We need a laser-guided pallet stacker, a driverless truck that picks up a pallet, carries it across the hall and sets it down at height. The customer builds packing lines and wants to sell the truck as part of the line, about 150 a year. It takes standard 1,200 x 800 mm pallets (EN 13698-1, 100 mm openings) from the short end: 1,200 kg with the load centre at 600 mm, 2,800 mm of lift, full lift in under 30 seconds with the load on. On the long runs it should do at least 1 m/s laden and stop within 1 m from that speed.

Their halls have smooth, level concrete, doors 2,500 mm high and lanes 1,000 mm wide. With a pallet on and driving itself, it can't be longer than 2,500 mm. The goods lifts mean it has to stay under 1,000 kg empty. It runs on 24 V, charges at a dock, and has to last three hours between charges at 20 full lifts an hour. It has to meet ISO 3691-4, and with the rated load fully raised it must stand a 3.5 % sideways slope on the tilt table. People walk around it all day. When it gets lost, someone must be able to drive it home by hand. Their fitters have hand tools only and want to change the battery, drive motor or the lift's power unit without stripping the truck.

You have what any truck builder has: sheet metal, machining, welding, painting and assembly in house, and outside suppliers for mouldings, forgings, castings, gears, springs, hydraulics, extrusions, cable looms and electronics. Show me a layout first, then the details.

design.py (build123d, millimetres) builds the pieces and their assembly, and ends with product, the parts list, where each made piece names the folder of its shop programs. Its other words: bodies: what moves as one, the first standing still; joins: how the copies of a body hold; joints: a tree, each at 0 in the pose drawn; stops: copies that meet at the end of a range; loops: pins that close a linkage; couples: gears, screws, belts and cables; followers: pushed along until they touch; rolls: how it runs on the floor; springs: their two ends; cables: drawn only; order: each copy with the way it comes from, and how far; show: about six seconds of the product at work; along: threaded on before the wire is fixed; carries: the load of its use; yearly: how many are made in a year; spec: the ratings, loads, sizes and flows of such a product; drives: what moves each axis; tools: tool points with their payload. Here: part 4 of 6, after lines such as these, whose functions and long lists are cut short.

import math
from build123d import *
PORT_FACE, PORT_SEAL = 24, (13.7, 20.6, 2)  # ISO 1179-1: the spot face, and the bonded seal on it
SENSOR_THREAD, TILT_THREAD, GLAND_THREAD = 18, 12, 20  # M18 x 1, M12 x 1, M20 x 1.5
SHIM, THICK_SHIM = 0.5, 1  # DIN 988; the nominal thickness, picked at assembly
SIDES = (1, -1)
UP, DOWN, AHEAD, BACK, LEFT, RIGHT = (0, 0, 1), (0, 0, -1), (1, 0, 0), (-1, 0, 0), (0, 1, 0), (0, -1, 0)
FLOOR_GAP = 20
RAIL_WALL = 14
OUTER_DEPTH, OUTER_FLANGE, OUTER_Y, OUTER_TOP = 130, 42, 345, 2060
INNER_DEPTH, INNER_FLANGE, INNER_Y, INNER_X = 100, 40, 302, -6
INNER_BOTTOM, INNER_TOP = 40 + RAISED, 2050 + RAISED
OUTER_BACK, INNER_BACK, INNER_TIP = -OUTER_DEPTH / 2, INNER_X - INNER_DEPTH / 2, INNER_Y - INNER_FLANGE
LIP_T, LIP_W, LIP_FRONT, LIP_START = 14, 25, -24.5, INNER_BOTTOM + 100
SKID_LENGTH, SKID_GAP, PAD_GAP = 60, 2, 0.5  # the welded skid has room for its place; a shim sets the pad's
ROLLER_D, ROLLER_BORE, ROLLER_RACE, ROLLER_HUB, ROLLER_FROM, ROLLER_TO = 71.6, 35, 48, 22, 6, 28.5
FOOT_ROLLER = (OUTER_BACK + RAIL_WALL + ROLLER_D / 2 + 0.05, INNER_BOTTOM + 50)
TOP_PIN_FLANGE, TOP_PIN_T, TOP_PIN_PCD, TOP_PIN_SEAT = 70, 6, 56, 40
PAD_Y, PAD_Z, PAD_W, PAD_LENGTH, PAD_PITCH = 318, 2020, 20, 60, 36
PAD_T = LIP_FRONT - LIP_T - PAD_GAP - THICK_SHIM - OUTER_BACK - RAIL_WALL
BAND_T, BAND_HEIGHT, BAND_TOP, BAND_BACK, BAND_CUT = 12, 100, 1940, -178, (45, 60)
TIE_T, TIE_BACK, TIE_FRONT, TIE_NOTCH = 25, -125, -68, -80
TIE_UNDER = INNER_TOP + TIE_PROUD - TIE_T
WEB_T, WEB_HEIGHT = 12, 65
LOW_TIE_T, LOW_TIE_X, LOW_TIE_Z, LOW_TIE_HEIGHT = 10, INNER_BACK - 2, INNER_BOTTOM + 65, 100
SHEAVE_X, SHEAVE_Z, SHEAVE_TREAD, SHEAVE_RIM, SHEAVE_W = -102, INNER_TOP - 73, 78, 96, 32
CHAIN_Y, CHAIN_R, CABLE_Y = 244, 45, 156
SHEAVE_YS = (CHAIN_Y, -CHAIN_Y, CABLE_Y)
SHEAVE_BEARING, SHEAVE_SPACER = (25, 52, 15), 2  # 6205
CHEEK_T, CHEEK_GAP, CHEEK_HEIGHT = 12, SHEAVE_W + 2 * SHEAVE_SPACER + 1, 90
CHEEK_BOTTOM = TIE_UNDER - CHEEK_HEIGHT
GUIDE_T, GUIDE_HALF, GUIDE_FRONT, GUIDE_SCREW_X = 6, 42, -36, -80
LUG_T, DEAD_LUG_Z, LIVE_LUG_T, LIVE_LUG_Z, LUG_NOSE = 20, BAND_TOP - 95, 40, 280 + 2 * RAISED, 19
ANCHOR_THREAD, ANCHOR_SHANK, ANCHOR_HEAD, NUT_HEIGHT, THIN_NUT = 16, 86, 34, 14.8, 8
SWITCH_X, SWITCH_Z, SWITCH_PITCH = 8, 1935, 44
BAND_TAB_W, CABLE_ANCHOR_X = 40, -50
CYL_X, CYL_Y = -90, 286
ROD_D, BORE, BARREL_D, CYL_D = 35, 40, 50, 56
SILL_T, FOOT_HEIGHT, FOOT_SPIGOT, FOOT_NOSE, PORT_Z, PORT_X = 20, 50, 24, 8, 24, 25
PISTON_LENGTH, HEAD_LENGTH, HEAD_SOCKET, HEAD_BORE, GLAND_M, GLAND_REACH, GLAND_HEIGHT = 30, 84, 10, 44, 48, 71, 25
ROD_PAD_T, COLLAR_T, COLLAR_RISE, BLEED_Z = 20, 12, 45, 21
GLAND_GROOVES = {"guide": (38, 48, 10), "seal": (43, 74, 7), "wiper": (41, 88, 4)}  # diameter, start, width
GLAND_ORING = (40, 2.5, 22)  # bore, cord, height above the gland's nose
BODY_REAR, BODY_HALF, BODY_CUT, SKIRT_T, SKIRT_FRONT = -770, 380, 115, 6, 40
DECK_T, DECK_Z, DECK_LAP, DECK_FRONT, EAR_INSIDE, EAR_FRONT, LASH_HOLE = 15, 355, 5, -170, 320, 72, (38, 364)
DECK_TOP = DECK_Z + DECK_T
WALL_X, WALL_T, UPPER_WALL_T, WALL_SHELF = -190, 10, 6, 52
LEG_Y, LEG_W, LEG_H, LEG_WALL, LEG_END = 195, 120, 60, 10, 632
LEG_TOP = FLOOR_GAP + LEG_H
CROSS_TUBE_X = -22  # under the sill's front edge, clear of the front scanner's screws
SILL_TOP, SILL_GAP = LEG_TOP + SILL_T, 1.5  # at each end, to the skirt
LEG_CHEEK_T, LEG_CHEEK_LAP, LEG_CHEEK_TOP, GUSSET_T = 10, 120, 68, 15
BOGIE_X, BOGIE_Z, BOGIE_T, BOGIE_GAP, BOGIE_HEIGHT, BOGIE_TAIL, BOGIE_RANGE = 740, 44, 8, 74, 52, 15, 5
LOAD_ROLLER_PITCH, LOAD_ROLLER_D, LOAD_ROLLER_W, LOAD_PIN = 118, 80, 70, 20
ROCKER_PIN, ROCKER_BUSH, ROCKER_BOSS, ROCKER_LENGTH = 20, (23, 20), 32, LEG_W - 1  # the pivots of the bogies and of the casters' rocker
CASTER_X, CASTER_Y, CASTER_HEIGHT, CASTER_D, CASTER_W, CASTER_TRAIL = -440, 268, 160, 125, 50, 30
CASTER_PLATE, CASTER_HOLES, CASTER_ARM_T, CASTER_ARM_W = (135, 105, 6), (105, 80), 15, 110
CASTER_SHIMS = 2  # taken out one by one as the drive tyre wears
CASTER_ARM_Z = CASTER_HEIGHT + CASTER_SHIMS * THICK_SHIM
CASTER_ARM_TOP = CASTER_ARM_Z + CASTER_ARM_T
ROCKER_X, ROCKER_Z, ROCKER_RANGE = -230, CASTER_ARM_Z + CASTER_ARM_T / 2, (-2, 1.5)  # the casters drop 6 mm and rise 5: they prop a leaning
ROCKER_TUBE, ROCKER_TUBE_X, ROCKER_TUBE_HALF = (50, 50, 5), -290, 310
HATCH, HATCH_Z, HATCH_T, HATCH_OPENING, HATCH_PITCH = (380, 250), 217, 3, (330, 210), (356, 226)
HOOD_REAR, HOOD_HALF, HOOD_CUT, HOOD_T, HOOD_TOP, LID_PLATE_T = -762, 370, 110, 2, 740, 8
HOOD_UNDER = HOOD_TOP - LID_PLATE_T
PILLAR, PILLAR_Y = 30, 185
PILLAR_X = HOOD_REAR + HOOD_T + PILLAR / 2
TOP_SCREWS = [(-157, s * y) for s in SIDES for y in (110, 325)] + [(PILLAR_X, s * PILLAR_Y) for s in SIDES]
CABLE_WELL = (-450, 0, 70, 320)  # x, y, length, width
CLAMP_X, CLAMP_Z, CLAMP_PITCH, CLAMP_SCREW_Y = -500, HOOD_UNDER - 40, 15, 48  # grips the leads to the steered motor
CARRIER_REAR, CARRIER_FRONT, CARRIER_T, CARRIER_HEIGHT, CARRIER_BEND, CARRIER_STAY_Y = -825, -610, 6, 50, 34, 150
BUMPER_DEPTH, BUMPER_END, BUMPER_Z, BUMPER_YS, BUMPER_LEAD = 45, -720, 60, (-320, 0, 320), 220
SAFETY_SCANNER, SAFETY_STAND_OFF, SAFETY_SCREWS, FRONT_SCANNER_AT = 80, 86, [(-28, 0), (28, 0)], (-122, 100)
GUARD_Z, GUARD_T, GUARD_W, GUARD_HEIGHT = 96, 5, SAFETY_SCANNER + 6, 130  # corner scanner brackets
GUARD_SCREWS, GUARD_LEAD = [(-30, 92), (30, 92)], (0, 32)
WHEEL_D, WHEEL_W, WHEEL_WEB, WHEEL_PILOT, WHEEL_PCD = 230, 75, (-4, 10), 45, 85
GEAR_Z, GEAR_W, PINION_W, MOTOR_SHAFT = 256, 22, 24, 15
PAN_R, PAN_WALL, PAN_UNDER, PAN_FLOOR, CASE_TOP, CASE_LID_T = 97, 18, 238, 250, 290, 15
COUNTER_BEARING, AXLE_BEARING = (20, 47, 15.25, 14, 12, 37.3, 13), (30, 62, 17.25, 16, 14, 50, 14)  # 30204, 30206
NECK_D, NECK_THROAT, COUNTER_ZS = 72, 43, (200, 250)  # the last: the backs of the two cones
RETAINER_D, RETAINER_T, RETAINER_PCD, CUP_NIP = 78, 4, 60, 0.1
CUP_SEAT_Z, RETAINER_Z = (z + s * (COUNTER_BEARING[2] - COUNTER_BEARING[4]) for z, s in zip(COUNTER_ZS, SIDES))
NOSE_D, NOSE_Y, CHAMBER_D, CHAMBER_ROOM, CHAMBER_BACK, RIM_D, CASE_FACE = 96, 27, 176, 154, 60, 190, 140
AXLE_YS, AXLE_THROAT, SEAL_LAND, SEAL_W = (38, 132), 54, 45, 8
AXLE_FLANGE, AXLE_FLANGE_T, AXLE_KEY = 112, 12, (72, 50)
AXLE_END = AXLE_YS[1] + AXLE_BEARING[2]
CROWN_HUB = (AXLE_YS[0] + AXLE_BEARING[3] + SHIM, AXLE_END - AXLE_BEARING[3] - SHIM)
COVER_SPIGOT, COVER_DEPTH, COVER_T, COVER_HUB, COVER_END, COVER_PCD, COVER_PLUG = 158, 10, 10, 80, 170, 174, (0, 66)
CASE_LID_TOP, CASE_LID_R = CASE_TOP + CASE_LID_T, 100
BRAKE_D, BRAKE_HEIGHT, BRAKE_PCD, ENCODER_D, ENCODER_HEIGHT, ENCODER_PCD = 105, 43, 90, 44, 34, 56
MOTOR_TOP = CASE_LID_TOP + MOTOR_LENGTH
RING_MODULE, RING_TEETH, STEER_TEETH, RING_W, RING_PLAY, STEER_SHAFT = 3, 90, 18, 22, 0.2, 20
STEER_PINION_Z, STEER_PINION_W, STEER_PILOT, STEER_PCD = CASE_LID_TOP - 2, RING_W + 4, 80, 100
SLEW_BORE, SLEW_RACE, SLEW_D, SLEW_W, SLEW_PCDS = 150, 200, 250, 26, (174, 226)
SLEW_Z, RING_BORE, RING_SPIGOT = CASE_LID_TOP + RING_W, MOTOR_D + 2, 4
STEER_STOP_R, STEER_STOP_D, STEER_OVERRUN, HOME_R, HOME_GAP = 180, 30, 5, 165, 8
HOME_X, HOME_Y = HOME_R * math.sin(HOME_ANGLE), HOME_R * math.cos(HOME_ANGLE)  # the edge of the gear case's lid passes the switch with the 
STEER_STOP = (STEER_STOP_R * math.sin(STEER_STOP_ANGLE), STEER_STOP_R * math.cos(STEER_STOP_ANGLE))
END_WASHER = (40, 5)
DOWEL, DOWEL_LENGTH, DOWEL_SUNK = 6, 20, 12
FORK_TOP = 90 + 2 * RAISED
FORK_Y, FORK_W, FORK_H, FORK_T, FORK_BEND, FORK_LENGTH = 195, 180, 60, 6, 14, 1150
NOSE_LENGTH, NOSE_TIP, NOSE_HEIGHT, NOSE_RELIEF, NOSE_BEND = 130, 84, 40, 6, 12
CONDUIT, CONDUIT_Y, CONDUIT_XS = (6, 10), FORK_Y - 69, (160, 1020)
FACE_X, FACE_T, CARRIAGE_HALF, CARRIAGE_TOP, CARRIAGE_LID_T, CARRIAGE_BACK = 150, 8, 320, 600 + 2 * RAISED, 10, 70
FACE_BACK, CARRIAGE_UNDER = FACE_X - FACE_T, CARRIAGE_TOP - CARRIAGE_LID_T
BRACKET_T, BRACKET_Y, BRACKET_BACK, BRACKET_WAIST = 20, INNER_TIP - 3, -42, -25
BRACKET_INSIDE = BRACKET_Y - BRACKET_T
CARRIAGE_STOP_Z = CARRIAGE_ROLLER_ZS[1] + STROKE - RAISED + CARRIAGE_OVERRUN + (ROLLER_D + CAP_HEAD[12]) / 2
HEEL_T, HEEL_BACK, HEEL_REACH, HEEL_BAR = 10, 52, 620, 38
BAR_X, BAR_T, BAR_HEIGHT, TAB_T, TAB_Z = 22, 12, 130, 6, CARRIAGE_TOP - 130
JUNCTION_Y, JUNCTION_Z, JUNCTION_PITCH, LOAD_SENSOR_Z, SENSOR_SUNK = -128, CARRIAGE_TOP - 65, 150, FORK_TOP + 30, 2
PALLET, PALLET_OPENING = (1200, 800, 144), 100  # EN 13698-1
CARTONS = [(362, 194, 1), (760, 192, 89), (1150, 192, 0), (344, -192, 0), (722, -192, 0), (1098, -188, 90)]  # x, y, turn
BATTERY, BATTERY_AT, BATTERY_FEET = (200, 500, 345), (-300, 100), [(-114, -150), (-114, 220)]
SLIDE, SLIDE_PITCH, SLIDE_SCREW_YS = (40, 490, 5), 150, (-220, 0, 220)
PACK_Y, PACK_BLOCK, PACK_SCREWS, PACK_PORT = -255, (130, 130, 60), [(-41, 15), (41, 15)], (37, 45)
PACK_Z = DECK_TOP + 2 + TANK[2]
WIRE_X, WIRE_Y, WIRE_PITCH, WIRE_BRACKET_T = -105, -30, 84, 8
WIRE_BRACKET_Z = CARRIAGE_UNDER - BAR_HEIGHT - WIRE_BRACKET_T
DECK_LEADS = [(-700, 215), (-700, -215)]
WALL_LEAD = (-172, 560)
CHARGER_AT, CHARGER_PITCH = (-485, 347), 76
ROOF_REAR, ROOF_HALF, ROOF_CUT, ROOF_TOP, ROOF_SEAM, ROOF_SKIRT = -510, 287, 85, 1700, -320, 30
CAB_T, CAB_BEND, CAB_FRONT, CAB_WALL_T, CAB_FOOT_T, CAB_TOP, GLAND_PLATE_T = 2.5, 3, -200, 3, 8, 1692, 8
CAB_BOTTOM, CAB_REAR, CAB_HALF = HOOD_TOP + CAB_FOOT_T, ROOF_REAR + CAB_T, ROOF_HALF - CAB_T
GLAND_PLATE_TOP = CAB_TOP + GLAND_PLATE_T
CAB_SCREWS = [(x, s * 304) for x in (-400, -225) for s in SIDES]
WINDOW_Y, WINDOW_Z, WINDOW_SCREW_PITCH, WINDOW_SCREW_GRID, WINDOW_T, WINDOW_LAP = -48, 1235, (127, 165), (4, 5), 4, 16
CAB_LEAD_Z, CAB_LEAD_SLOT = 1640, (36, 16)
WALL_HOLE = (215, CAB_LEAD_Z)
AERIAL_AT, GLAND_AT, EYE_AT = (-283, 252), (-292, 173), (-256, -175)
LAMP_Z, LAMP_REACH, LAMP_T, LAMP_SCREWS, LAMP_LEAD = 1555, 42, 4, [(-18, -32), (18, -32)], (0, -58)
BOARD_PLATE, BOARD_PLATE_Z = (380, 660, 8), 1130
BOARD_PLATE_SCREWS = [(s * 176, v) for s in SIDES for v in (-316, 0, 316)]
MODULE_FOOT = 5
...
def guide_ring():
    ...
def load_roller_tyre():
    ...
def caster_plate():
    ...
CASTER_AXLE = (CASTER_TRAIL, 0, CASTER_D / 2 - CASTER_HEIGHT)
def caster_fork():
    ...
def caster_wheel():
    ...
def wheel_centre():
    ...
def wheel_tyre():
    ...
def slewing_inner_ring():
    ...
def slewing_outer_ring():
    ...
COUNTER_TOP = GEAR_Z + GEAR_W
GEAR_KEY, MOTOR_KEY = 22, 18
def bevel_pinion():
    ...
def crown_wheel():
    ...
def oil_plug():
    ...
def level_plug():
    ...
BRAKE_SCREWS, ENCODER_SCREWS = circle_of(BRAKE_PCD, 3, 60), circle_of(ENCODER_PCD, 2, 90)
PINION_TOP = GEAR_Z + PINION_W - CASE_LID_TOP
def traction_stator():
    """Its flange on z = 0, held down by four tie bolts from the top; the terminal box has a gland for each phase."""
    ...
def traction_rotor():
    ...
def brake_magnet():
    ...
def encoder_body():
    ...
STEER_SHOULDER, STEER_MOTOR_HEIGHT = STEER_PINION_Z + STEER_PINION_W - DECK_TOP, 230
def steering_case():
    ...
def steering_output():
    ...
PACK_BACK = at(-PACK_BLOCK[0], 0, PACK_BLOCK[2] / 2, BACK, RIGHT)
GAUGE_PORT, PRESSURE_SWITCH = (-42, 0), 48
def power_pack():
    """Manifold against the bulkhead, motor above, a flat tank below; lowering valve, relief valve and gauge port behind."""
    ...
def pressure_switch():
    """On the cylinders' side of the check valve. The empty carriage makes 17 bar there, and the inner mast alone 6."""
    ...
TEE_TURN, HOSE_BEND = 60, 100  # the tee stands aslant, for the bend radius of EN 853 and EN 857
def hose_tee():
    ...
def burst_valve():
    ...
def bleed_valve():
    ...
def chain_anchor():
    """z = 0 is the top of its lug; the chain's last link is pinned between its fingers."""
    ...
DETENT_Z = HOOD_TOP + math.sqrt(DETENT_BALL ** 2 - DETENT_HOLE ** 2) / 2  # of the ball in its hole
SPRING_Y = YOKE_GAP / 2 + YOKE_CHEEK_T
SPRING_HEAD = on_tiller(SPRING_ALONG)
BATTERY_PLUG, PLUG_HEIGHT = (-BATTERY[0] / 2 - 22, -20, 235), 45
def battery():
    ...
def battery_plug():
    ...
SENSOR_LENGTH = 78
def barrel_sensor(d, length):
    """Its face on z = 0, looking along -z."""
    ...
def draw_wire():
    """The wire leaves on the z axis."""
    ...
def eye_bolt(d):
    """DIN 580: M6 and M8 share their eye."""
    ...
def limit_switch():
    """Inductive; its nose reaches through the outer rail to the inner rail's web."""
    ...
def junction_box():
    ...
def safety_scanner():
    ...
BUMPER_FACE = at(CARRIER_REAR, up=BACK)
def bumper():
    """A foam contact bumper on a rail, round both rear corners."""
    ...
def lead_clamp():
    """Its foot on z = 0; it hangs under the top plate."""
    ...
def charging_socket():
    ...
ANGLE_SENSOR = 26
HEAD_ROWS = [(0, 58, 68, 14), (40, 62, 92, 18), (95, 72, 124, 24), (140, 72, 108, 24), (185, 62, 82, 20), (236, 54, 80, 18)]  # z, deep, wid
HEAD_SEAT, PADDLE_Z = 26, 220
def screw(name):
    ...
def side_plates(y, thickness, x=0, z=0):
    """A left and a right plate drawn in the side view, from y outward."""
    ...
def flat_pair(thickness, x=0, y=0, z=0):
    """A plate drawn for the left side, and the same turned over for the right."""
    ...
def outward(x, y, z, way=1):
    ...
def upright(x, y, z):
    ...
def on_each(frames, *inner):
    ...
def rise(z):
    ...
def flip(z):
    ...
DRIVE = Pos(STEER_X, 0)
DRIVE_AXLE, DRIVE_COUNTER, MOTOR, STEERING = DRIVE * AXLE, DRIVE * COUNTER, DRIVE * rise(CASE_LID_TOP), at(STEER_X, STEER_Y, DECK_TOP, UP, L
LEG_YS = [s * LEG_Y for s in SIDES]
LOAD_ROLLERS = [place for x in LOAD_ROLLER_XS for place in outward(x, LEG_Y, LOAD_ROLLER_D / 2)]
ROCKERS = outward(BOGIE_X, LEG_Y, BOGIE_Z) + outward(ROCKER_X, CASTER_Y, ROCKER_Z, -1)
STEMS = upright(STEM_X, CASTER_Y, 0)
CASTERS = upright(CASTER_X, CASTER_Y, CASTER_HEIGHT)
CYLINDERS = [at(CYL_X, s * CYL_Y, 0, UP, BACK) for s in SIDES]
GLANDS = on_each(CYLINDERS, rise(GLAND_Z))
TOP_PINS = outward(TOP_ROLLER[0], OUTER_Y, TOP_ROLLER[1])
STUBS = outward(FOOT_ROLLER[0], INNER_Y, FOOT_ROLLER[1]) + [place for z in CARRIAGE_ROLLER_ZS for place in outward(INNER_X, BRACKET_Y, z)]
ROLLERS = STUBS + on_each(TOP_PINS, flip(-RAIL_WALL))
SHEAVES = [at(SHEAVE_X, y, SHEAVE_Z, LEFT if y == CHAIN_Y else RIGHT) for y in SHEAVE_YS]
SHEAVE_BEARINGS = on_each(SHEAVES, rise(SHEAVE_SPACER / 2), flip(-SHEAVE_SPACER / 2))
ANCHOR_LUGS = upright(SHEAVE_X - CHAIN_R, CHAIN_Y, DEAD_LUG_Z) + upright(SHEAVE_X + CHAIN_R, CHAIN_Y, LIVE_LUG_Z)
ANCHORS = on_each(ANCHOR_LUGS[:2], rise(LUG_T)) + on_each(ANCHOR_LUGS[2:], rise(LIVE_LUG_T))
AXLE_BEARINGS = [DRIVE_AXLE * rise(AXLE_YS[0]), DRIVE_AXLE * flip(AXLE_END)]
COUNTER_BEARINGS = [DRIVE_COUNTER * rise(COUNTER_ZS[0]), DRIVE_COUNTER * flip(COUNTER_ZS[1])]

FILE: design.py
PACK = at(WALL_X, PACK_Y, PACK_Z)
WALL_FRONT = at(WALL_X + UPPER_WALL_T, PACK_Y, PACK_Z, AHEAD)
PORTS = [*on_each(CYLINDERS, at(PORT_X, 0, SILL_TOP + PORT_Z, AHEAD)), WALL_FRONT * Pos(*PACK_PORT, -UPPER_WALL_T), PACK * PACK_BACK * Pos(*GAUGE_PORT), DRIVE_AXLE * Pos(*COVER_PLUG, CASE_FACE + COVER_T)]
SEALED_PORTS = on_each(PORTS, rise(PORT_SEAL[2]))
BATTERY_PLACE = at(*BATTERY_AT, DECK_TOP + SLIDE[2])
NOSE_X, NOSE_Z = FACE_BACK + FORK_END - 4, FORK_TOP - FORK_T - NOSE_HEIGHT
FORK_SENSORS, LOAD_SENSOR = [at(NOSE_X, s * FORK_Y, NOSE_Z + NOSE_HEIGHT / 2, BACK) for s in SIDES], at(FACE_X - SENSOR_SUNK, 0, LOAD_SENSOR_Z, BACK)
PLATE_FACE = PLATE * rise(BOARD_PLATE[2])
IO_BOARD = PLATE_FACE * Pos(*BOARD_AT, STANDOFF)
WINDOW = at(CAB_FRONT, WINDOW_Y, WINDOW_Z, AHEAD)
LAMPS = on_each(LAMP_FACES, at(z=LAMP_REACH, up=LEFT))
AERIALS = upright(*AERIAL_AT, GLAND_PLATE_TOP)
SAFETY_SCANNERS = on_each(GUARD_FACES, at(0, GUARD_T, SAFETY_STAND_OFF, LEFT))
FRONT_SCANNER = at(*FRONT_SCANNER_AT, SILL_TOP, UP, BACK)
BUMPER = rise(BUMPER_Z)
LEAD_CLAMP = Pos(CLAMP_X, 0, HOOD_UNDER)
SWITCH = at(SWITCH_X, OUTER_Y, SWITCH_Z, LEFT)
JUNCTION = at(BAR_X, JUNCTION_Y, JUNCTION_Z, BACK)
POST = Pos(POST_X, 0)
TILT = math.radians(CAMERA_TILT)
CAMERA = at(CAMERA_X, 0, CAMERA_Z, (-math.cos(TILT), 0, -math.sin(TILT)), (-math.sin(TILT), 0, math.cos(TILT)))
SWIVEL = Pos(SWIVEL_X, 0)
TILLER = Pos(PIVOT[0], 0, PIVOT[1]) * Rot(0, -TILLER_LEAN, 0)
HEAD = TILLER * rise(HEAD_START)
SPRING_WAY = Vector(SPRING_HEAD[0] - SPRING_FOOT[0], 0, SPRING_HEAD[1] - SPRING_FOOT[1]).normalized()
SPRING_ACROSS = tuple(Vector(LEFT).cross(SPRING_WAY))
SPRING_PINS = [at(x, SPRING_Y, z, LEFT) for x, z in (SPRING_FOOT, SPRING_HEAD)]
TILT_SWITCH = at(TILT_AT[0], -TILLER_TUBE[1] / 2 - TILT_GAP, TILT_AT[1], RIGHT)
CABLE_ANCHORS = [at(SHEAVE_X - CHAIN_R, CABLE_Y, BAND_TOP - BAND_HEIGHT - TAB_T, DOWN), at(CABLE_ANCHOR_X, CABLE_Y, TAB_Z + TAB_T)]
LOAD_Z = FORK_TOP - PALLET_OPENING

PLACES = {
    # chassis and outer mast
    "Sill": [rise(LEG_TOP)],
    "Lower bulkhead": [at(WALL_X, up=AHEAD)],
    "Leg": [at(WALL_X + WALL_T, y, FLOOR_GAP + LEG_H / 2, AHEAD) for y in LEG_YS],
    "Cross tube": [at(CROSS_TUBE_X, 0, FLOOR_GAP + LEG_H / 2, LEFT)],
    "Leg cheek": side_plates(LEG_Y + LEG_W / 2, LEG_CHEEK_T) + side_plates(LEG_Y - LEG_W / 2 - LEG_CHEEK_T, LEG_CHEEK_T),
    "Leg gusset": side_plates(LEG_Y - GUSSET_T / 2, GUSSET_T, WALL_X + WALL_T, SILL_TOP),
    "Left outer rail": [at(0, OUTER_Y, FLOOR_GAP, UP, BACK)],
    "Right outer rail": [at(0, -OUTER_Y, FLOOR_GAP)],
    "Skirt": [at()],
    "Rocker lug": side_plates(CASTER_Y + LEG_W / 2, LEG_CHEEK_T, ROCKER_X, ROCKER_Z) + side_plates(CASTER_Y - LEG_W / 2 - LEG_CHEEK_T, LEG_CHEEK_T, ROCKER_X, ROCKER_Z),
    "Bumper carrier": [BUMPER],
    "Carrier stay": side_plates(CARRIER_STAY_Y, CARRIER_T, z=BUMPER_Z),
    "Deck": [rise(DECK_Z)],
    "Spring stem": STEMS,
    "Steering stop": [DRIVE * Pos(s * STEER_STOP[0], STEER_STOP[1], CASE_TOP) for s in SIDES],
    "Upper bulkhead": [at(WALL_X, up=AHEAD)],
    "Pillar": upright(PILLAR_X, PILLAR_Y, DECK_TOP),
    "Mast band": [rise(BAND_TOP - BAND_HEIGHT)],
    "Mast anchor lug": [at(SHEAVE_X - CHAIN_R, s * CHAIN_Y, DEAD_LUG_Z, UP, BACK) for s in SIDES],
    "Cylinder collar": flat_pair(COLLAR_T, CYL_X, CYL_Y, HEAD_Z + COLLAR_RISE),
    "Band tab": [at(SHEAVE_X - CHAIN_R, CABLE_Y, BAND_TOP - BAND_HEIGHT - TAB_T)],
    # load rollers and casters
    "Bogie plate": side_plates(LEG_Y + BOGIE_GAP / 2, BOGIE_T, BOGIE_X, BOGIE_Z) + side_plates(LEG_Y - BOGIE_GAP / 2 - BOGIE_T, BOGIE_T, BOGIE_X, BOGIE_Z),
    "Rocker boss": ROCKERS,
    "Rocker bush": on_each(ROCKERS, rise(ROCKER_LENGTH / 2 - ROCKER_BUSH[1]), flip(ROCKER_BUSH[1] - ROCKER_LENGTH / 2)),
    "Rocker pin": on_each(ROCKERS, rise(LEG_W / 2 + LEG_CHEEK_T)),
    "Rocker clip": on_each(ROCKERS, flip(LEG_W / 2 + LEG_CHEEK_T - ROCKER_PIN_GRIP - 0.05)),
    "Load roller hub": on_each(LOAD_ROLLERS, rise(0.5 - BOGIE_GAP / 2)),
    "Load roller": LOAD_ROLLERS,
    "Load roller pin": on_each(LOAD_ROLLERS, rise(BOGIE_GAP / 2 + BOGIE_T)),
    "Load roller clip": on_each(LOAD_ROLLERS, flip(BOGIE_GAP / 2 + BOGIE_T - LOAD_PIN_GRIP - 0.05)),
    "Caster arm": upright(CASTER_X, CASTER_Y, CASTER_ARM_Z),
    "Rocker tube": [at(ROCKER_TUBE_X, 0, CASTER_ARM_TOP + ROCKER_TUBE[1] / 2, LEFT)],
    "Caster spring": on_each(STEMS, rise(CASTER_ARM_TOP)),
    "Stem washer": on_each(STEMS, flip(STEM_END)),
    "Stem bolt": on_each(STEMS, flip(STEM_END - END_WASHER[1])),
    "Caster shim": on_each(CASTERS, *[rise(k * THICK_SHIM) for k in range(CASTER_SHIMS)]),
    "Caster plate": CASTERS,
    "Caster fork": CASTERS,
    "Caster wheel": on_each(CASTERS, at(*CASTER_AXLE, LEFT)),
    "Caster screw": on_each(CASTERS, *spots(CASTER_BOLTS, flip(-CASTER_PLATE[2]))),
    # drive unit
    "Gear case": [DRIVE],
    "Axle bearing cone": AXLE_BEARINGS,
    "Axle bearing cup": AXLE_BEARINGS,
    "Shaft seal": [DRIVE_AXLE * rise(NOSE_Y + 1)],
    "Wheel shaft": [DRIVE_AXLE],
    "Crown key": [DRIVE_AXLE * rise(AXLE_KEY[0])],
    "Crown wheel": [DRIVE_AXLE],
    "Crown shim": on_each([DRIVE_AXLE], rise(CROWN_HUB[0] - SHIM), rise(CROWN_HUB[1])),
    "Case cover": [DRIVE_AXLE],
    "Cover O-ring": [DRIVE_AXLE * rise(COVER_ORING[2])],
    "Cover screw": spots(COVER_SCREWS, DRIVE_AXLE * rise(CASE_FACE + COVER_T)),
    "Oil plug": SEALED_PORTS[4:],
    "Level plug": [DRIVE * FILLER],
    "Shaft washer": [DRIVE_AXLE * rise(AXLE_END)],
    "Shaft bolt": [DRIVE_AXLE * rise(AXLE_END + END_WASHER[1])],
    "Sealing cap": [DRIVE_AXLE * flip(COVER_END)],
    "Wheel centre": [DRIVE_AXLE],
    "Drive tyre": [DRIVE_AXLE],

    "Wheel bolt": on_each(spots(WHEEL_BOLTS, DRIVE_AXLE), flip(WHEEL_WEB[0])),
    "Bevel pinion": [DRIVE_COUNTER],
    "Pinion bearing cone": COUNTER_BEARINGS,
    "Pinion bearing cup": COUNTER_BEARINGS,
    "Pinion shim": [DRIVE_COUNTER * rise(z - SHIM) for z in (COUNTER_ZS[0], CONE_FRONTS[1])],
    "Cone spacer": [DRIVE_COUNTER * rise(CONE_FRONTS[0])],
    "Cup spacer": [DRIVE_COUNTER * rise(CUP_BACKS[0])],
    "Bearing retainer": [DRIVE_COUNTER * rise(RETAINER_Z)],
    "Retainer screw": spots(RETAINER_SCREWS, DRIVE_COUNTER * rise(RETAINER_Z + RETAINER_T)),
    "Gear key": [DRIVE_COUNTER * rise(GEAR_Z - 4), STEERING * rise(STEER_SHOULDER - GEAR_KEY - 2)],
    "Helical wheel": [DRIVE_COUNTER * rise(GEAR_Z)],
    "Pinion nut": [DRIVE_COUNTER * rise(COUNTER_TOP)],
    "Lid dowel": spots(LID_DOWELS, DRIVE * rise(CASE_TOP - DOWEL_SUNK)) + [MOTOR * Pos(*p, z) for p, z in zip(RING_DOWELS, (-DOWEL_SUNK, DOWEL_SUNK - DOWEL_LENGTH))],
    "Case lid": [DRIVE * rise(CASE_TOP)],
    "Lid screw": spots(LID_SCREWS, MOTOR * rise(-0.2)),
    "Traction stator": [MOTOR],
    "Traction rotor": [MOTOR],
    "Motor screw": spots(MOTOR_SCREWS, DRIVE * rise(MOTOR_TOP)),
    "Motor key": [MOTOR * rise(PINION_TOP - MOTOR_KEY - 3)],
    "Motor pinion": [DRIVE * rise(GEAR_Z)],
    "Motor clip": [DRIVE * flip(GEAR_Z - 0.15)],
    "Brake magnet": [DRIVE * rise(MOTOR_TOP)],
    "Brake disc": [DRIVE * rise(MOTOR_TOP + 4)],
    "Brake screw": spots(BRAKE_SCREWS, DRIVE * rise(MOTOR_TOP + BRAKE_HEIGHT)),
    "Encoder body": [DRIVE * rise(MOTOR_TOP + BRAKE_HEIGHT)],
    "Encoder hub": [DRIVE * rise(MOTOR_TOP + BRAKE_HEIGHT + 2)],
    "Encoder screw": spots(ENCODER_SCREWS, DRIVE * rise(MOTOR_TOP + BRAKE_HEIGHT + 3)),
    # steering
    "Ring gear": [MOTOR],
    "Slewing inner ring": [DRIVE * rise(SLEW_Z)],
    "Slewing outer ring": [DRIVE * rise(SLEW_Z)],
    "Inner ring screw": spots(SLEW_BOLTS[0], DRIVE * rise(SLEW_Z + SLEW_W)),
    "Deck dowel": spots(DECK_DOWELS[:2], rise(DECK_Z + DOWEL_SUNK - DOWEL_LENGTH)) + spots(DECK_DOWELS[2:], rise(DECK_TOP - DOWEL_SUNK)),
    "Outer ring screw": spots(SLEW_BOLTS[1], DRIVE * rise(DECK_TOP)),
    "Steering motor": [STEERING],
    "Steering output": [STEERING],
    "Steering pinion": [STEERING * rise(STEER_PINION_Z - DECK_TOP)],
    "Steering clip": [STEERING * flip(STEER_PINION_Z - DECK_TOP - 0.15)],
    "Steering screw": spots(STEER_SCREWS, STEERING * rise(10)),
    "Home switch": [DRIVE * Pos(HOME_X, HOME_Y, CASE_LID_TOP + HOME_GAP)],
    # cylinders
    "Cylinder foot": on_each(CYLINDERS, rise(SILL_TOP)),
    "Cylinder barrel": on_each(CYLINDERS, rise(BARREL_Z)),
    "Cylinder head": on_each(CYLINDERS, rise(HEAD_Z)),
    "Rod": on_each(CYLINDERS, rise(PISTON_Z + PISTON_LENGTH)),
    "Piston": on_each(CYLINDERS, rise(PISTON_Z)),
    "Piston screw": on_each(CYLINDERS, flip(PISTON_Z + PISTON_RECESS)),
    "Gland": GLANDS,
    "Gland O-ring": on_each(GLANDS, rise(GLAND_ORING[2])),
    "Guide ring": on_each(GLANDS, rise(GLAND_GROOVES["guide"][1])),
    "Rod seal": on_each(GLANDS, rise(GLAND_GROOVES["seal"][1])),
    "Wiper": on_each(GLANDS, rise(GLAND_GROOVES["wiper"][1])),
    "Foot washer": on_each(CYLINDERS, flip(LEG_TOP)),
    "Foot bolt": on_each(CYLINDERS, flip(LEG_TOP - END_WASHER[1])),
    "Port seal": PORTS,
    "Burst valve": SEALED_PORTS[:2],
    "Bleed valve": on_each(CYLINDERS, at(CYL_D / 2, 0, HEAD_Z + BLEED_Z, AHEAD)),
    "Rod screw": on_each(CYLINDERS, rise(CHEEK_BOTTOM)),
    # inner mast
    "Left inner rail": [at(INNER_X, INNER_Y, INNER_BOTTOM, UP, BACK)],
    "Right inner rail": [at(INNER_X, -INNER_Y, INNER_BOTTOM)],
    "Rail lip": [at(LIP_FRONT - LIP_T / 2, s * INNER_Y, LIP_START, UP, (s, 0, 0)) for s in SIDES],
    "Rail skid": upright(OUTER_DEPTH / 2 - RAIL_WALL - SKID_GAP - LIP_W / 2, INNER_Y + LIP_W / 2, FOOT_ROLLER[1] - SKID_LENGTH / 2),
    "Top tie": [rise(TIE_UNDER)],
    "Tie web": [at(TIE_FRONT - WEB_T, 0, TIE_UNDER, AHEAD)],
    "Lower tie": [at(LOW_TIE_X, 0, LOW_TIE_Z, AHEAD)],
    "Sheave cheek": [at(0, y + offset, CHEEK_BOTTOM, RIGHT) for y in SHEAVE_YS for offset in (CHEEK_GAP / 2 + CHEEK_T, -CHEEK_GAP / 2)],
    "Rod pad": flat_pair(ROD_PAD_T, z=ROD_TOP),
    "Foot roller stub": STUBS[:2],
    "Roller stub": STUBS[2:],
    "Roller shim": STUBS + on_each(STUBS, rise(ROLLER_HUB - THICK_SHIM)),
    "Roller hub": on_each(ROLLERS, rise(THICK_SHIM)),
    "Guide roller": ROLLERS,
    "Roller clip": on_each(STUBS, rise(ROLLER_HUB + 0.15)),
    "Carriage stop screw": outward(INNER_X, INNER_Y - RAIL_WALL, CARRIAGE_STOP_Z, -1),
    "Top pin shim": TOP_PINS,
    "Top roller pin": on_each(TOP_PINS, rise(THICK_SHIM)),
    "Top pin screw": on_each(TOP_PINS, *spots(TOP_PIN_SCREWS, rise(THICK_SHIM + TOP_PIN_T))),
    "Pad shim": [at(OUTER_BACK + RAIL_WALL, s * PAD_Y, PAD_Z, AHEAD) for s in SIDES],
    "Wear pad": upright(OUTER_BACK + RAIL_WALL + THICK_SHIM + PAD_T / 2, PAD_Y, PAD_Z),
    "Pad screw": [at(OUTER_BACK, s * PAD_Y, PAD_Z + t * PAD_PITCH / 2, BACK) for s in SIDES for t in SIDES],
    "Sheave": SHEAVES,
    "Sheave bearing inner ring": SHEAVE_BEARINGS,
    "Sheave bearing outer ring": SHEAVE_BEARINGS,
    "Sheave spacer": on_each(SHEAVES, rise(-SHEAVE_SPACER / 2), rise(SHEAVE_W / 2), flip(-SHEAVE_W / 2)),
    "Sheave pin": on_each(SHEAVES, rise(CHEEK_GAP / 2 + CHEEK_T)),
    "Sheave clip": on_each(SHEAVES, flip(CHEEK_GAP / 2 + CHEEK_T - SHEAVE_PIN_GRIP - 0.05)),
    "Cable guide": [Pos(0, CABLE_Y, CHEEK_BOTTOM - GUIDE_T)],
    "Guide screw": spots(GUIDE_SCREWS, at(0, CABLE_Y, CHEEK_BOTTOM - GUIDE_T, DOWN)),
    "Chain anchor": ANCHORS,
    "Anchor thin nut": ANCHORS,
    "Anchor nut": on_each(ANCHOR_LUGS, flip(0)),
    "Anchor lock nut": on_each(ANCHOR_LUGS, flip(-NUT_HEIGHT)),
    # carriage
    "Carriage face": [at(FACE_BACK, up=AHEAD)],
    "Roller bracket": side_plates(BRACKET_INSIDE, BRACKET_T),
    "Fork heel": side_plates(FORK_Y + FORK_W / 2 - FORK_T - HEEL_T, HEEL_T) + side_plates(FORK_Y - FORK_W / 2 + FORK_T, HEEL_T),
    "Fork": upright(FACE_BACK, FORK_Y, FORK_TOP),
    "Fork nose": upright(NOSE_X, FORK_Y, NOSE_Z),
    "Fork conduit": [at(CONDUIT_XS[0], s * CONDUIT_Y, FORK_TOP - FORK_T - CONDUIT[1] / 2, AHEAD) for s in SIDES],
    "Upper bar": [at(BAR_X, up=AHEAD)],
    "Lower bar": [rise(FORK_TOP + 5)],
    "Carriage top": [rise(CARRIAGE_UNDER)],
    "Carriage anchor lug": ANCHOR_LUGS[2:],
    "Cable tab": [Pos(CABLE_ANCHOR_X, CABLE_Y, TAB_Z)],
    "Fork sensor": [*FORK_SENSORS, LOAD_SENSOR],
    "Junction box": [JUNCTION],
    "Junction screw": [JUNCTION * Pos(s * JUNCTION_PITCH / 2, 0, 4) for s in SIDES],
    "Wire bracket": [rise(WIRE_BRACKET_Z)],
    "Wire bracket screw": [at(x, y, WIRE_BRACKET_Z, DOWN) for x, y in BRACKET_SCREWS],
    "Wire eye": [at(WIRE_X, WIRE_Y, WIRE_BRACKET_Z, DOWN)],
    # power and hydraulics
    "Power pack": [PACK],
    "Pack screw": spots(PACK_SCREWS, WALL_FRONT),
    "Hose tee": [SEALED_PORTS[2] * Rot(0, 0, TEE_TURN)],
    "Slack chain switch": SEALED_PORTS[3:4],
    "Battery slide": spots(SLIDES, rise(DECK_TOP)),
    "Slide screw": spots(SLIDE_SCREWS, rise(DECK_TOP + SLIDE[2] - 0.2)),
    "Battery": [BATTERY_PLACE],
    "Battery plug": [BATTERY_PLACE * Pos(*BATTERY_PLUG)],
    "Battery screw": spots(BATTERY_SCREWS, rise(DECK_TOP + 4)),
    "Draw-wire encoder": [at(WIRE_X, WIRE_Y, SILL_TOP)],
    "Draw-wire screw": spots(WIRE_SCREWS, rise(SILL_TOP + 4)),
    "Limit switch": [SWITCH],
    "Switch screw": spots(both_sides(0, SWITCH_PITCH / 2), SWITCH * rise(4)),
    "Scanner guard": GUARD_FACES,
    "Guard screw": on_each(GUARD_FACES, *spots(GUARD_SCREWS, rise(GUARD_T))),
    "Safety scanner": [*SAFETY_SCANNERS, FRONT_SCANNER],
    "Safety scanner screw": on_each(SAFETY_SCANNERS, *spots(SAFETY_SCREWS, flip(-GUARD_T))),
    "Front scanner screw": spots(SAFETY_SCREWS, FRONT_SCANNER * flip(-SILL_T)),
    "Bumper": [BUMPER],
    "Bumper screw": spots([(y, 0) for y in BUMPER_YS], BUMPER * BUMPER_FACE * rise(6)),
    # hood and cabinet
    "Service panel": [HATCH_FACE],
    "Service panel screw": spots(HATCH_SCREWS, HATCH_FACE * rise(HATCH_T)),
    "Top plate": [rise(HOOD_UNDER)],
    "Top plate screw": spots(TOP_SCREWS, rise(HOOD_TOP)),
    "Hood": [at()],
    "Hood screw": HOOD_SCREWS,
    "Charging socket": [at(*CHARGER_AT, HOOD_TOP)],
    "Socket screw": spots(CHARGER_SCREWS, at(*CHARGER_AT, HOOD_TOP + 5)),
    "Lead clamp": [LEAD_CLAMP],
    "Clamp screw": spots(CLAMP_SCREWS, LEAD_CLAMP * flip(-5)),
    "Cabinet foot": [rise(HOOD_TOP)],
    "Cabinet shell": [at()],
    "Cabinet wall": [at(CAB_FRONT - CAB_WALL_T, up=AHEAD)],
    "Gland plate": [rise(CAB_TOP)],
    "Clinch nut": on_each(ROOF_SCREWS, flip(-2 * CAB_T)) + on_each(on_each(LAMP_FACES, *spots(LAMP_SCREWS)), flip(-CAB_T)) + on_each(spots(WINDOW_SCREWS, WINDOW), flip(-CAB_WALL_T)),
    "Cabinet screw": spots(CAB_SCREWS, rise(CAB_BOTTOM)),
    "Roof": [rise(ROOF_TOP - CAB_T)],
    "Roof screw": ROOF_SCREWS,
    "Clear guard": [WINDOW],
    "Clear guard screw": spots(WINDOW_SCREWS, WINDOW * rise(WINDOW_T)),
    "Electronics plate": [PLATE],
    "Plate screw": on_each(spots(BOARD_PLATE_SCREWS, PLATE), flip(-CAB_T)),
    **{name: [PLATE_FACE * Pos(x, y)] for name, (x, y, *_) in MODULES.items()},
    "Module screw": spots(MODULE_SCREWS, PLATE_FACE * rise(MODULE_FOOT)),
    "Standoff": spots(BOARD_HOLES, IO_BOARD * rise(-STANDOFF)),
    "IO board": [IO_BOARD],
    "Board screw": spots(BOARD_HOLES, IO_BOARD * rise(BOARD[2])),
    "Stop button": [PANEL["stop"], *SIDE_STOPS],
    "Key switch": [PANEL["key"]],
    "Reset button": [PANEL["reset"]],
    "Display": [PANEL["display"]],
    "Horn": [PANEL["horn"]],
    "Lamp bracket": LAMP_FACES,
    "Lamp screw": on_each(LAMP_FACES, *spots(LAMP_SCREWS, rise(LAMP_T))),
    "Lamp": LAMPS,
    "Aerial": AERIALS,
    "Panel nut": on_each([*PANEL.values(), *SIDE_STOPS], flip(-CAB_T)) + on_each(LAMPS, flip(-LAMP_T)) + on_each(AERIALS, flip(-GLAND_PLATE_T)),
    "Cable gland": upright(*GLAND_AT, GLAND_PLATE_TOP) + CABLE_ANCHORS,
    "Eye bolt": [at(*EYE_AT, GLAND_PLATE_TOP)],
    # scanner post
    "Post foot": [POST * rise(GLAND_PLATE_TOP)],
    "Post": [POST * rise(POST_BOTTOM)],
    "Post stay": [rise(STAY_Z)],
    "Post gusset": [at(POST_X + POST_D / 2, POST_PLATE_T / 2, STAY_Z + POST_PLATE_T, RIGHT)],
    "Post flange": [POST * rise(ARM_TOP)],
    "Post screw": spots(POST_SCREWS, POST * rise(POST_BOTTOM)),
    "Stay screw": spots(STAY_SCREWS, rise(BAND_TOP)),
    "Scanner plate": [POST * rise(POST_TOP)],
    "Scanner plate screw": spots(DISC_SCREWS, POST * rise(POST_TOP + DISC_T)),
    "Navigation scanner": [POST * rise(POST_TOP + DISC_T)],
    "Scanner screw": spots(NAV_SCREWS, POST * flip(POST_TOP)),
    "Camera arm": [rise(ARM_TOP)],
    "Arm screw": spots(ARM_SCREWS, flip(ARM_TOP - ARM_T)),
    "Camera": [CAMERA],
    "Camera screw": outward(CAMERA_X, ARM_W / 2, CAMERA_Z),
    # tiller
    "Swivel housing": [SWIVEL * rise(HOOD_TOP)],
    "Housing screw": spots(SWIVEL_SCREWS, SWIVEL * rise(HOOD_TOP + HOUSING_T)),
    "Swivel stop screw": spots(SWIVEL_STOPS, SWIVEL * rise(HOOD_TOP)),
    "Swivel bush": [SWIVEL * rise(HOOD_TOP + HOUSING_ABOVE), SWIVEL * flip(HOOD_TOP - HOUSING_BELOW)],
    "Swivel spindle": [SWIVEL * rise(YOKE_Z)],
    "Spindle clip": [SWIVEL * flip(SPINDLE_CLIP - 0.05)],
    "Angle sensor": [SWIVEL * flip(HOOD_TOP - HOUSING_BELOW)],
    "Angle sensor screw": spots(SENSOR_SCREWS, SWIVEL * flip(HOOD_TOP - HOUSING_BELOW - ANGLE_SENSOR)),
    "Yoke base": [SWIVEL * rise(YOKE_Z)],
    "Yoke cheek": side_plates(YOKE_GAP / 2, YOKE_CHEEK_T)[:1],
    "Switch cheek": side_plates(YOKE_GAP / 2, YOKE_CHEEK_T)[1:],
    "Tiller stop": [at(x, 2 - SPRING_Y, z, LEFT) for x, z in TILLER_STOPS],
    "Swivel stop": [SWIVEL * Pos(-STOP_R, 0, HOOD_TOP + 2)],
    "Detent body": [SWIVEL * Pos(-STOP_R, 0, HOOD_TOP + DETENT_GAP)],
    "Detent ball": [SWIVEL * Pos(-STOP_R, 0, DETENT_Z)],
    "Tilt switch": [TILT_SWITCH],
    "Tilt switch nut": [at(TILT_AT[0], -SPRING_Y, TILT_AT[1], RIGHT)],
    "Tiller arm": [TILLER],
    "Rivet nut": [TILLER * at(TILLER_TUBE[0] / 2, 0, z, AHEAD) for z in HEAD_SCREWS],
    "Pivot boss": [TILLER * at(0, 0.5 - YOKE_GAP / 2, 0, LEFT)],
    "Pivot bush": on_each([TILLER], *outward(0, YOKE_GAP / 2 - 0.5 - PIVOT_BUSH[1], 0)),
    "Pivot pin": [at(PIVOT[0], SPRING_Y, PIVOT[1], LEFT)],
    "Pivot clip": [at(PIVOT[0], SPRING_Y - PIVOT_PIN_GRIP - 0.05, PIVOT[1], RIGHT)],
    "Spring boss": [TILLER * at(0, TILLER_TUBE[1] / 2, SPRING_ALONG, LEFT)],
    "Gas spring rod": [at(SPRING_FOOT[0], SPRING_Y + SPRING_EYE / 2, SPRING_FOOT[1], tuple(SPRING_WAY), SPRING_ACROSS)],
    "Gas spring tube": [at(SPRING_HEAD[0], SPRING_Y + SPRING_EYE / 2, SPRING_HEAD[1], tuple(-SPRING_WAY), SPRING_ACROSS)],
    "Shoulder screw": SPRING_PINS,
    "Tiller head": [HEAD],
    "Travel paddle": on_each([HEAD], *outward(0, HEAD_ROWS[-1][2] / 2, PADDLE_Z)),
    "Belly button": [HEAD * rise(HEAD_ROWS[-1][0])],
    "Head screw": [TILLER * at(HEAD_SEAT, 0, z, AHEAD) for z in HEAD_SCREWS],
    # lock nuts and grommets
    "Sensor nut": [DRIVE * Pos(HOME_X, HOME_Y, DECK_TOP), *on_each(FORK_SENSORS, rise(FORK_T)), LOAD_SENSOR * rise(FACE_T - SENSOR_SUNK)],
    "Lamp grommet": on_each(LAMP_FACES, Pos(*LAMP_LEAD)),
    "Wall grommet": [at(CAB_FRONT, *WALL_HOLE, AHEAD)],
    "Slot grommet": [at(CAB_FRONT, CABLE_Y, CAB_LEAD_Z, AHEAD)],
    "Skirt grommet": on_each(GUARD_FACES, Pos(*GUARD_LEAD, GUARD_T)),
    "Bulkhead grommet": [at(WALL_X + UPPER_WALL_T, *WALL_LEAD, AHEAD)],
    "Deck grommet": spots(DECK_LEADS, rise(DECK_TOP)),
    "Bumper grommet": [at(x, BUMPER_LEAD, BUMPER_Z, AHEAD) for x in (BODY_REAR + SKIRT_T, CARRIER_REAR + CARRIER_T)],
    "Well edging": [at(*CABLE_WELL[:2], CAB_BOTTOM)],
    "Arm grommet": [at(*ARM_LEAD, ARM_TOP), TILLER * at(TILLER_TUBE[0] / 2, 0, TILLER_LEAD, AHEAD)],
    # the load
    "Pallet": [Pos(FACE_X + 2, 0, LOAD_Z)],
    "Carton": [Pos(x, y, LOAD_Z + PALLET[2]) * Rot(0, 0, turn) for x, y, turn in CARTONS],
}


def stand(name, piece):
    return [place * piece for place in PLACES[name]]


if __name__ == "__main__":
    assembly = Compound(children=[
        *stand("Sill", make_sill()),  # Sill
        *stand("Lower bulkhead", make_lower_bulkhead()),  # Lower bulkhead
        *stand("Leg", make_leg()),  # Leg
        *stand("Cross tube", make_cross_tube()),  # Cross tube
        *stand("Leg cheek", make_leg_cheek()),  # Leg cheek
        *stand("Leg gusset", make_leg_gusset()),  # Leg gusset
        *stand("Left outer rail", make_left_outer_rail()),  # Left outer rail
        *stand("Right outer rail", make_right_outer_rail()),  # Right outer rail
        *stand("Skirt", make_skirt()),  # Skirt
        *stand("Rocker lug", make_rocker_lug()),  # Rocker lug
        *stand("Bumper carrier", make_bumper_carrier()),  # Bumper carrier
        *stand("Carrier stay", make_carrier_stay()),  # Carrier stay
        *stand("Deck", make_deck()),  # Deck
        *stand("Spring stem", make_spring_stem()),  # Spring stem
        *stand("Steering stop", make_steering_stop()),  # Steering stop
        *stand("Upper bulkhead", make_upper_bulkhead()),  # Upper bulkhead
        *stand("Pillar", make_pillar()),  # Pillar
        *stand("Mast band", make_mast_band()),  # Mast band
        *stand("Mast anchor lug", make_mast_anchor_lug()),  # Mast anchor lug
        *stand("Cylinder collar", make_cylinder_collar()),  # Cylinder collar
        *stand("Band tab", make_band_tab()),  # Band tab
        *stand("Bogie plate", make_bogie_plate()),  # Bogie plate
        *stand("Rocker boss", make_rocker_boss()),  # Rocker boss

        *stand("Rocker bush", spacer(ROCKER_PIN + 0.04, ROCKER_BUSH[0] + 0.03, ROCKER_BUSH[1], 0.2)),  # Rocker bush
        *stand("Rocker pin", make_rocker_pin()),  # Rocker pin
        *stand("Rocker clip", circlip(ROCKER_PIN)),  # Rocker clip
        *stand("Load roller hub", spacer(LOAD_PIN, 29, BOGIE_GAP - 1)),  # Load roller hub
        *stand("Load roller", load_roller_tyre()),  # Load roller
        *stand("Load roller pin", make_load_roller_pin()),  # Load roller pin
        *stand("Load roller clip", circlip(LOAD_PIN)),  # Load roller clip
        *stand("Caster arm", make_caster_arm()),  # Caster arm
        *stand("Rocker tube", make_rocker_tube()),  # Rocker tube
        *stand("Caster spring", make_caster_spring()),  # Caster spring
        *stand("Stem washer", make_end_washer()),  # Stem washer
        *stand("Stem bolt", screw("Stem bolt")),  # Stem bolt
        *stand("Caster shim", make_caster_shim()),  # Caster shim
        *stand("Caster plate", caster_plate()),  # Caster plate
        *stand("Caster fork", caster_fork()),  # Caster fork
        *stand("Caster wheel", caster_wheel()),  # Caster wheel
        *stand("Caster screw", screw("Caster screw")),  # Caster screw
        *stand("Gear case", make_gear_case()),  # Gear case
        *stand("Axle bearing cone", taper_cone(AXLE_BEARING)),  # Axle bearing cone
        *stand("Axle bearing cup", taper_cup(AXLE_BEARING)),  # Axle bearing cup
        *stand("Shaft seal", spacer(SEAL_LAND, AXLE_BEARING[1], SEAL_W)),  # Shaft seal
        *stand("Wheel shaft", make_wheel_shaft()),  # Wheel shaft
        *stand("Crown key", parallel_key(AXLE_BEARING[0], AXLE_KEY[1])),  # Crown key
        *stand("Crown wheel", crown_wheel()),  # Crown wheel
        *stand("Crown shim", spacer(AXLE_BEARING[0] + 0.1, 42, SHIM, 0)),  # Crown shim
        *stand("Case cover", make_case_cover()),  # Case cover
        *stand("Cover O-ring", o_ring(*COVER_ORING[:2])),  # Cover O-ring
        *stand("Cover screw", screw("Cover screw")),  # Cover screw
        *stand("Oil plug", oil_plug()),  # Oil plug
        *stand("Level plug", level_plug()),  # Level plug
        *stand("Shaft washer", make_end_washer()),  # Shaft washer
        *stand("Shaft bolt", screw("Shaft bolt")),  # Shaft bolt
        *stand("Sealing cap", turned((0, 0), (AXLE_BEARING[1], 0), (AXLE_BEARING[1], 7, 0.5), (56, 7), (56, 2), (0, 2))),  # Sealing cap
        *stand("Wheel centre", wheel_centre()),  # Wheel centre
        *stand("Drive tyre", wheel_tyre()),  # Drive tyre
        *stand("Wheel bolt", screw("Wheel bolt")),  # Wheel bolt
        *stand("Bevel pinion", bevel_pinion()),  # Bevel pinion
        *stand("Pinion bearing cone", taper_cone(COUNTER_BEARING)),  # Pinion bearing cone
        *stand("Pinion bearing cup", taper_cup(COUNTER_BEARING)),  # Pinion bearing cup
        *stand("Pinion shim", spacer(COUNTER_BEARING[0] + 0.1, 28, SHIM, 0)),  # Pinion shim
        *stand("Cone spacer", make_cone_spacer()),  # Cone spacer
        *stand("Cup spacer", make_cup_spacer()),  # Cup spacer
        *stand("Bearing retainer", make_bearing_retainer()),  # Bearing retainer
        *stand("Retainer screw", screw("Retainer screw")),  # Retainer screw
        *stand("Gear key", parallel_key(STEER_SHAFT, GEAR_KEY)),  # Gear key
        *stand("Helical wheel", make_helical_wheel()),  # Helical wheel
        *stand("Pinion nut", nut(16, 24, THIN_NUT)),  # Pinion nut
        *stand("Lid dowel", dowel()),  # Lid dowel
        *stand("Case lid", make_case_lid()),  # Case lid
        *stand("Lid screw", screw("Lid screw")),  # Lid screw
        *stand("Traction stator", traction_stator()),  # Traction stator
        *stand("Traction rotor", traction_rotor()),  # Traction rotor
        *stand("Motor screw", screw("Motor screw")),  # Motor screw
        *stand("Motor key", parallel_key(MOTOR_SHAFT, MOTOR_KEY)),  # Motor key
        *stand("Motor pinion", make_motor_pinion()),  # Motor pinion
        *stand("Motor clip", circlip(MOTOR_SHAFT)),  # Motor clip
        *stand("Brake magnet", brake_magnet()),  # Brake magnet
        *stand("Brake disc", spacer(20, 64, 10)),  # Brake disc
        *stand("Brake screw", screw("Brake screw")),  # Brake screw
        *stand("Encoder body", encoder_body()),  # Encoder body
        *stand("Encoder hub", spacer(11.98, 18, 20)),  # Encoder hub
        *stand("Encoder screw", screw("Encoder screw")),  # Encoder screw
        *stand("Ring gear", make_ring_gear()),  # Ring gear
        *stand("Slewing inner ring", slewing_inner_ring()),  # Slewing inner ring
        *stand("Slewing outer ring", slewing_outer_ring()),  # Slewing outer ring
        *stand("Inner ring screw", screw("Inner ring screw")),  # Inner ring screw
        *stand("Deck dowel", dowel()),  # Deck dowel
        *stand("Outer ring screw", screw("Outer ring screw")),  # Outer ring screw
        *stand("Steering motor", steering_case()),  # Steering motor
        *stand("Steering output", steering_output()),  # Steering output
        *stand("Steering pinion", make_steering_pinion()),  # Steering pinion
        *stand("Steering clip", circlip(STEER_SHAFT)),  # Steering clip
        *stand("Steering screw", screw("Steering screw")),  # Steering screw
        *stand("Home switch", barrel_sensor(SENSOR_THREAD, SENSOR_LENGTH)),  # Home switch
        *stand("Cylinder foot", make_cylinder_foot()),  # Cylinder foot
        *stand("Cylinder barrel", make_cylinder_barrel()),  # Cylinder barrel
        *stand("Cylinder head", make_cylinder_head()),  # Cylinder head
        *stand("Rod", make_rod()),  # Rod
        *stand("Piston", make_piston()),  # Piston
        *stand("Piston screw", screw("Piston screw")),  # Piston screw
        *stand("Gland", make_gland()),  # Gland
        *stand("Gland O-ring", o_ring(*GLAND_ORING[:2])),  # Gland O-ring
        *stand("Guide ring", guide_ring()),  # Guide ring
        *stand("Rod seal", spacer(ROD_D - 1.2, *GLAND_GROOVES["seal"][::2])),  # Rod seal
        *stand("Wiper", spacer(ROD_D - 0.8, *GLAND_GROOVES["wiper"][::2])),  # Wiper
        *stand("Foot washer", make_end_washer()),  # Foot washer
        *stand("Foot bolt", screw("Foot bolt")),  # Foot bolt
        *stand("Port seal", spacer(*PORT_SEAL, 0)),  # Port seal
        *stand("Burst valve", burst_valve()),  # Burst valve
        *stand("Bleed valve", bleed_valve()),  # Bleed valve
        *stand("Rod screw", screw("Rod screw")),  # Rod screw
        *stand("Left inner rail", make_left_inner_rail()),  # Left inner rail
        *stand("Right inner rail", make_right_inner_rail()),  # Right inner rail
        *stand("Rail lip", make_rail_lip()),  # Rail lip
        *stand("Rail skid", make_rail_skid()),  # Rail skid
        *stand("Top tie", make_top_tie()),  # Top tie
        *stand("Tie web", make_tie_web()),  # Tie web
        *stand("Lower tie", make_lower_tie()),  # Lower tie
        *stand("Sheave cheek", make_sheave_cheek()),  # Sheave cheek
        *stand("Rod pad", make_rod_pad()),  # Rod pad
        *stand("Foot roller stub", make_foot_roller_stub()),  # Foot roller stub
        *stand("Roller stub", make_roller_stub()),  # Roller stub
        *stand("Roller shim", spacer(ROLLER_BORE + 0.1, 45, THICK_SHIM, 0)),  # Roller shim
        *stand("Roller hub", spacer(ROLLER_BORE, ROLLER_RACE, ROLLER_HUB - 2 * THICK_SHIM)),  # Roller hub
        *stand("Guide roller", turned((ROLLER_RACE + 0.1, ROLLER_FROM), (ROLLER_D, ROLLER_FROM, 1), (ROLLER_D, ROLLER_TO, 2), (ROLLER_RACE + 0.1, ROLLER_TO))),  # Guide roller
        *stand("Roller clip", circlip(ROLLER_BORE)),  # Roller clip
        *stand("Carriage stop screw", screw("Carriage stop screw")),  # Carriage stop screw
        *stand("Top pin shim", make_top_pin_shim()),  # Top pin shim
        *stand("Top roller pin", make_top_roller_pin()),  # Top roller pin
        *stand("Top pin screw", screw("Top pin screw")),  # Top pin screw
        *stand("Pad shim", make_pad_shim()),  # Pad shim
        *stand("Wear pad", make_wear_pad()),  # Wear pad
        *stand("Pad screw", screw("Pad screw")),  # Pad screw
        *stand("Sheave", make_sheave()),  # Sheave
        *stand("Sheave bearing inner ring", spacer(SHEAVE_BEARING[0], 33.6, SHEAVE_BEARING[2])),  # Sheave bearing inner ring
        *stand("Sheave bearing outer ring", spacer(33.7, *SHEAVE_BEARING[1:])),  # Sheave bearing outer ring
        *stand("Sheave spacer", make_sheave_spacer()),  # Sheave spacer
        *stand("Sheave pin", make_sheave_pin()),  # Sheave pin
        *stand("Sheave clip", circlip(SHEAVE_BEARING[0])),  # Sheave clip
        *stand("Cable guide", make_cable_guide()),  # Cable guide
        *stand("Guide screw", screw("Guide screw")),  # Guide screw
        *stand("Chain anchor", chain_anchor()),  # Chain anchor
        *stand("Anchor thin nut", nut(ANCHOR_THREAD, 24, THIN_NUT)),  # Anchor thin nut
        *stand("Anchor nut", nut(ANCHOR_THREAD, 24, NUT_HEIGHT)),  # Anchor nut
        *stand("Anchor lock nut", nut(ANCHOR_THREAD, 24, THIN_NUT)),  # Anchor lock nut
        *stand("Carriage face", make_carriage_face()),  # Carriage face
        *stand("Roller bracket", make_roller_bracket()),  # Roller bracket
        *stand("Fork heel", make_fork_heel()),  # Fork heel
        *stand("Fork", make_fork()),  # Fork
        *stand("Fork nose", make_fork_nose()),  # Fork nose
        *stand("Fork conduit", make_fork_conduit()),  # Fork conduit
        *stand("Upper bar", make_upper_bar()),  # Upper bar
        *stand("Lower bar", make_lower_bar()),  # Lower bar
        *stand("Carriage top", make_carriage_top()),  # Carriage top
        *stand("Carriage anchor lug", make_carriage_anchor_lug()),  # Carriage anchor lug
        *stand("Cable tab", make_cable_tab()),  # Cable tab
        *stand("Fork sensor", barrel_sensor(SENSOR_THREAD, SENSOR_LENGTH)),  # Fork sensor
        *stand("Junction box", junction_box()),  # Junction box
        *stand("Junction screw", screw("Junction screw")),  # Junction screw
        *stand("Wire bracket", make_wire_bracket()),  # Wire bracket
        *stand("Wire bracket screw", screw("Wire bracket screw")),  # Wire bracket screw
        *stand("Wire eye", eye_bolt(6)),  # Wire eye
        *stand("Power pack", power_pack()),  # Power pack
        *stand("Pack screw", screw("Pack screw")),  # Pack screw
        *stand("Hose tee", hose_tee()),  # Hose tee
        *stand("Slack chain switch", pressure_switch()),  # Slack chain switch
        *stand("Battery slide", make_battery_slide()),  # Battery slide
        *stand("Slide screw", screw("Slide screw")),  # Slide screw
        *stand("Battery", battery()),  # Battery
        *stand("Battery plug", battery_plug()),  # Battery plug
        *stand("Battery screw", screw("Battery screw")),  # Battery screw
        *stand("Draw-wire encoder", draw_wire()),  # Draw-wire encoder
        *stand("Draw-wire screw", screw("Draw-wire screw")),  # Draw-wire screw
        *stand("Limit switch", limit_switch()),  # Limit switch
        *stand("Switch screw", screw("Switch screw")),  # Switch screw
        *stand("Scanner guard", make_scanner_guard()),  # Scanner guard
        *stand("Guard screw", screw("Guard screw")),  # Guard screw
        *stand("Safety scanner", safety_scanner()),  # Safety scanner
        *stand("Safety scanner screw", screw("Safety scanner screw")),  # Safety scanner screw
        *stand("Front scanner screw", screw("Front scanner screw")),  # Front scanner screw
        *stand("Bumper", bumper()),  # Bumper
        *stand("Bumper screw", screw("Bumper screw")),  # Bumper screw
        *stand("Service panel", make_service_panel()),  # Service panel
        *stand("Service panel screw", screw("Service panel screw")),  # Service panel screw
        *stand("Top plate", make_top_plate()),  # Top plate
        *stand("Top plate screw", screw("Top plate screw")),  # Top plate screw
        *stand("Hood", make_hood()),  # Hood
        *stand("Hood screw", screw("Hood screw")),  # Hood screw
        *stand("Charging socket", charging_socket()),  # Charging socket
        *stand("Socket screw", screw("Socket screw")),  # Socket screw
        *stand("Lead clamp", lead_clamp()),  # Lead clamp
        *stand("Clamp screw", screw("Clamp screw")),  # Clamp screw
        *stand("Cabinet foot", make_cabinet_foot()),  # Cabinet foot
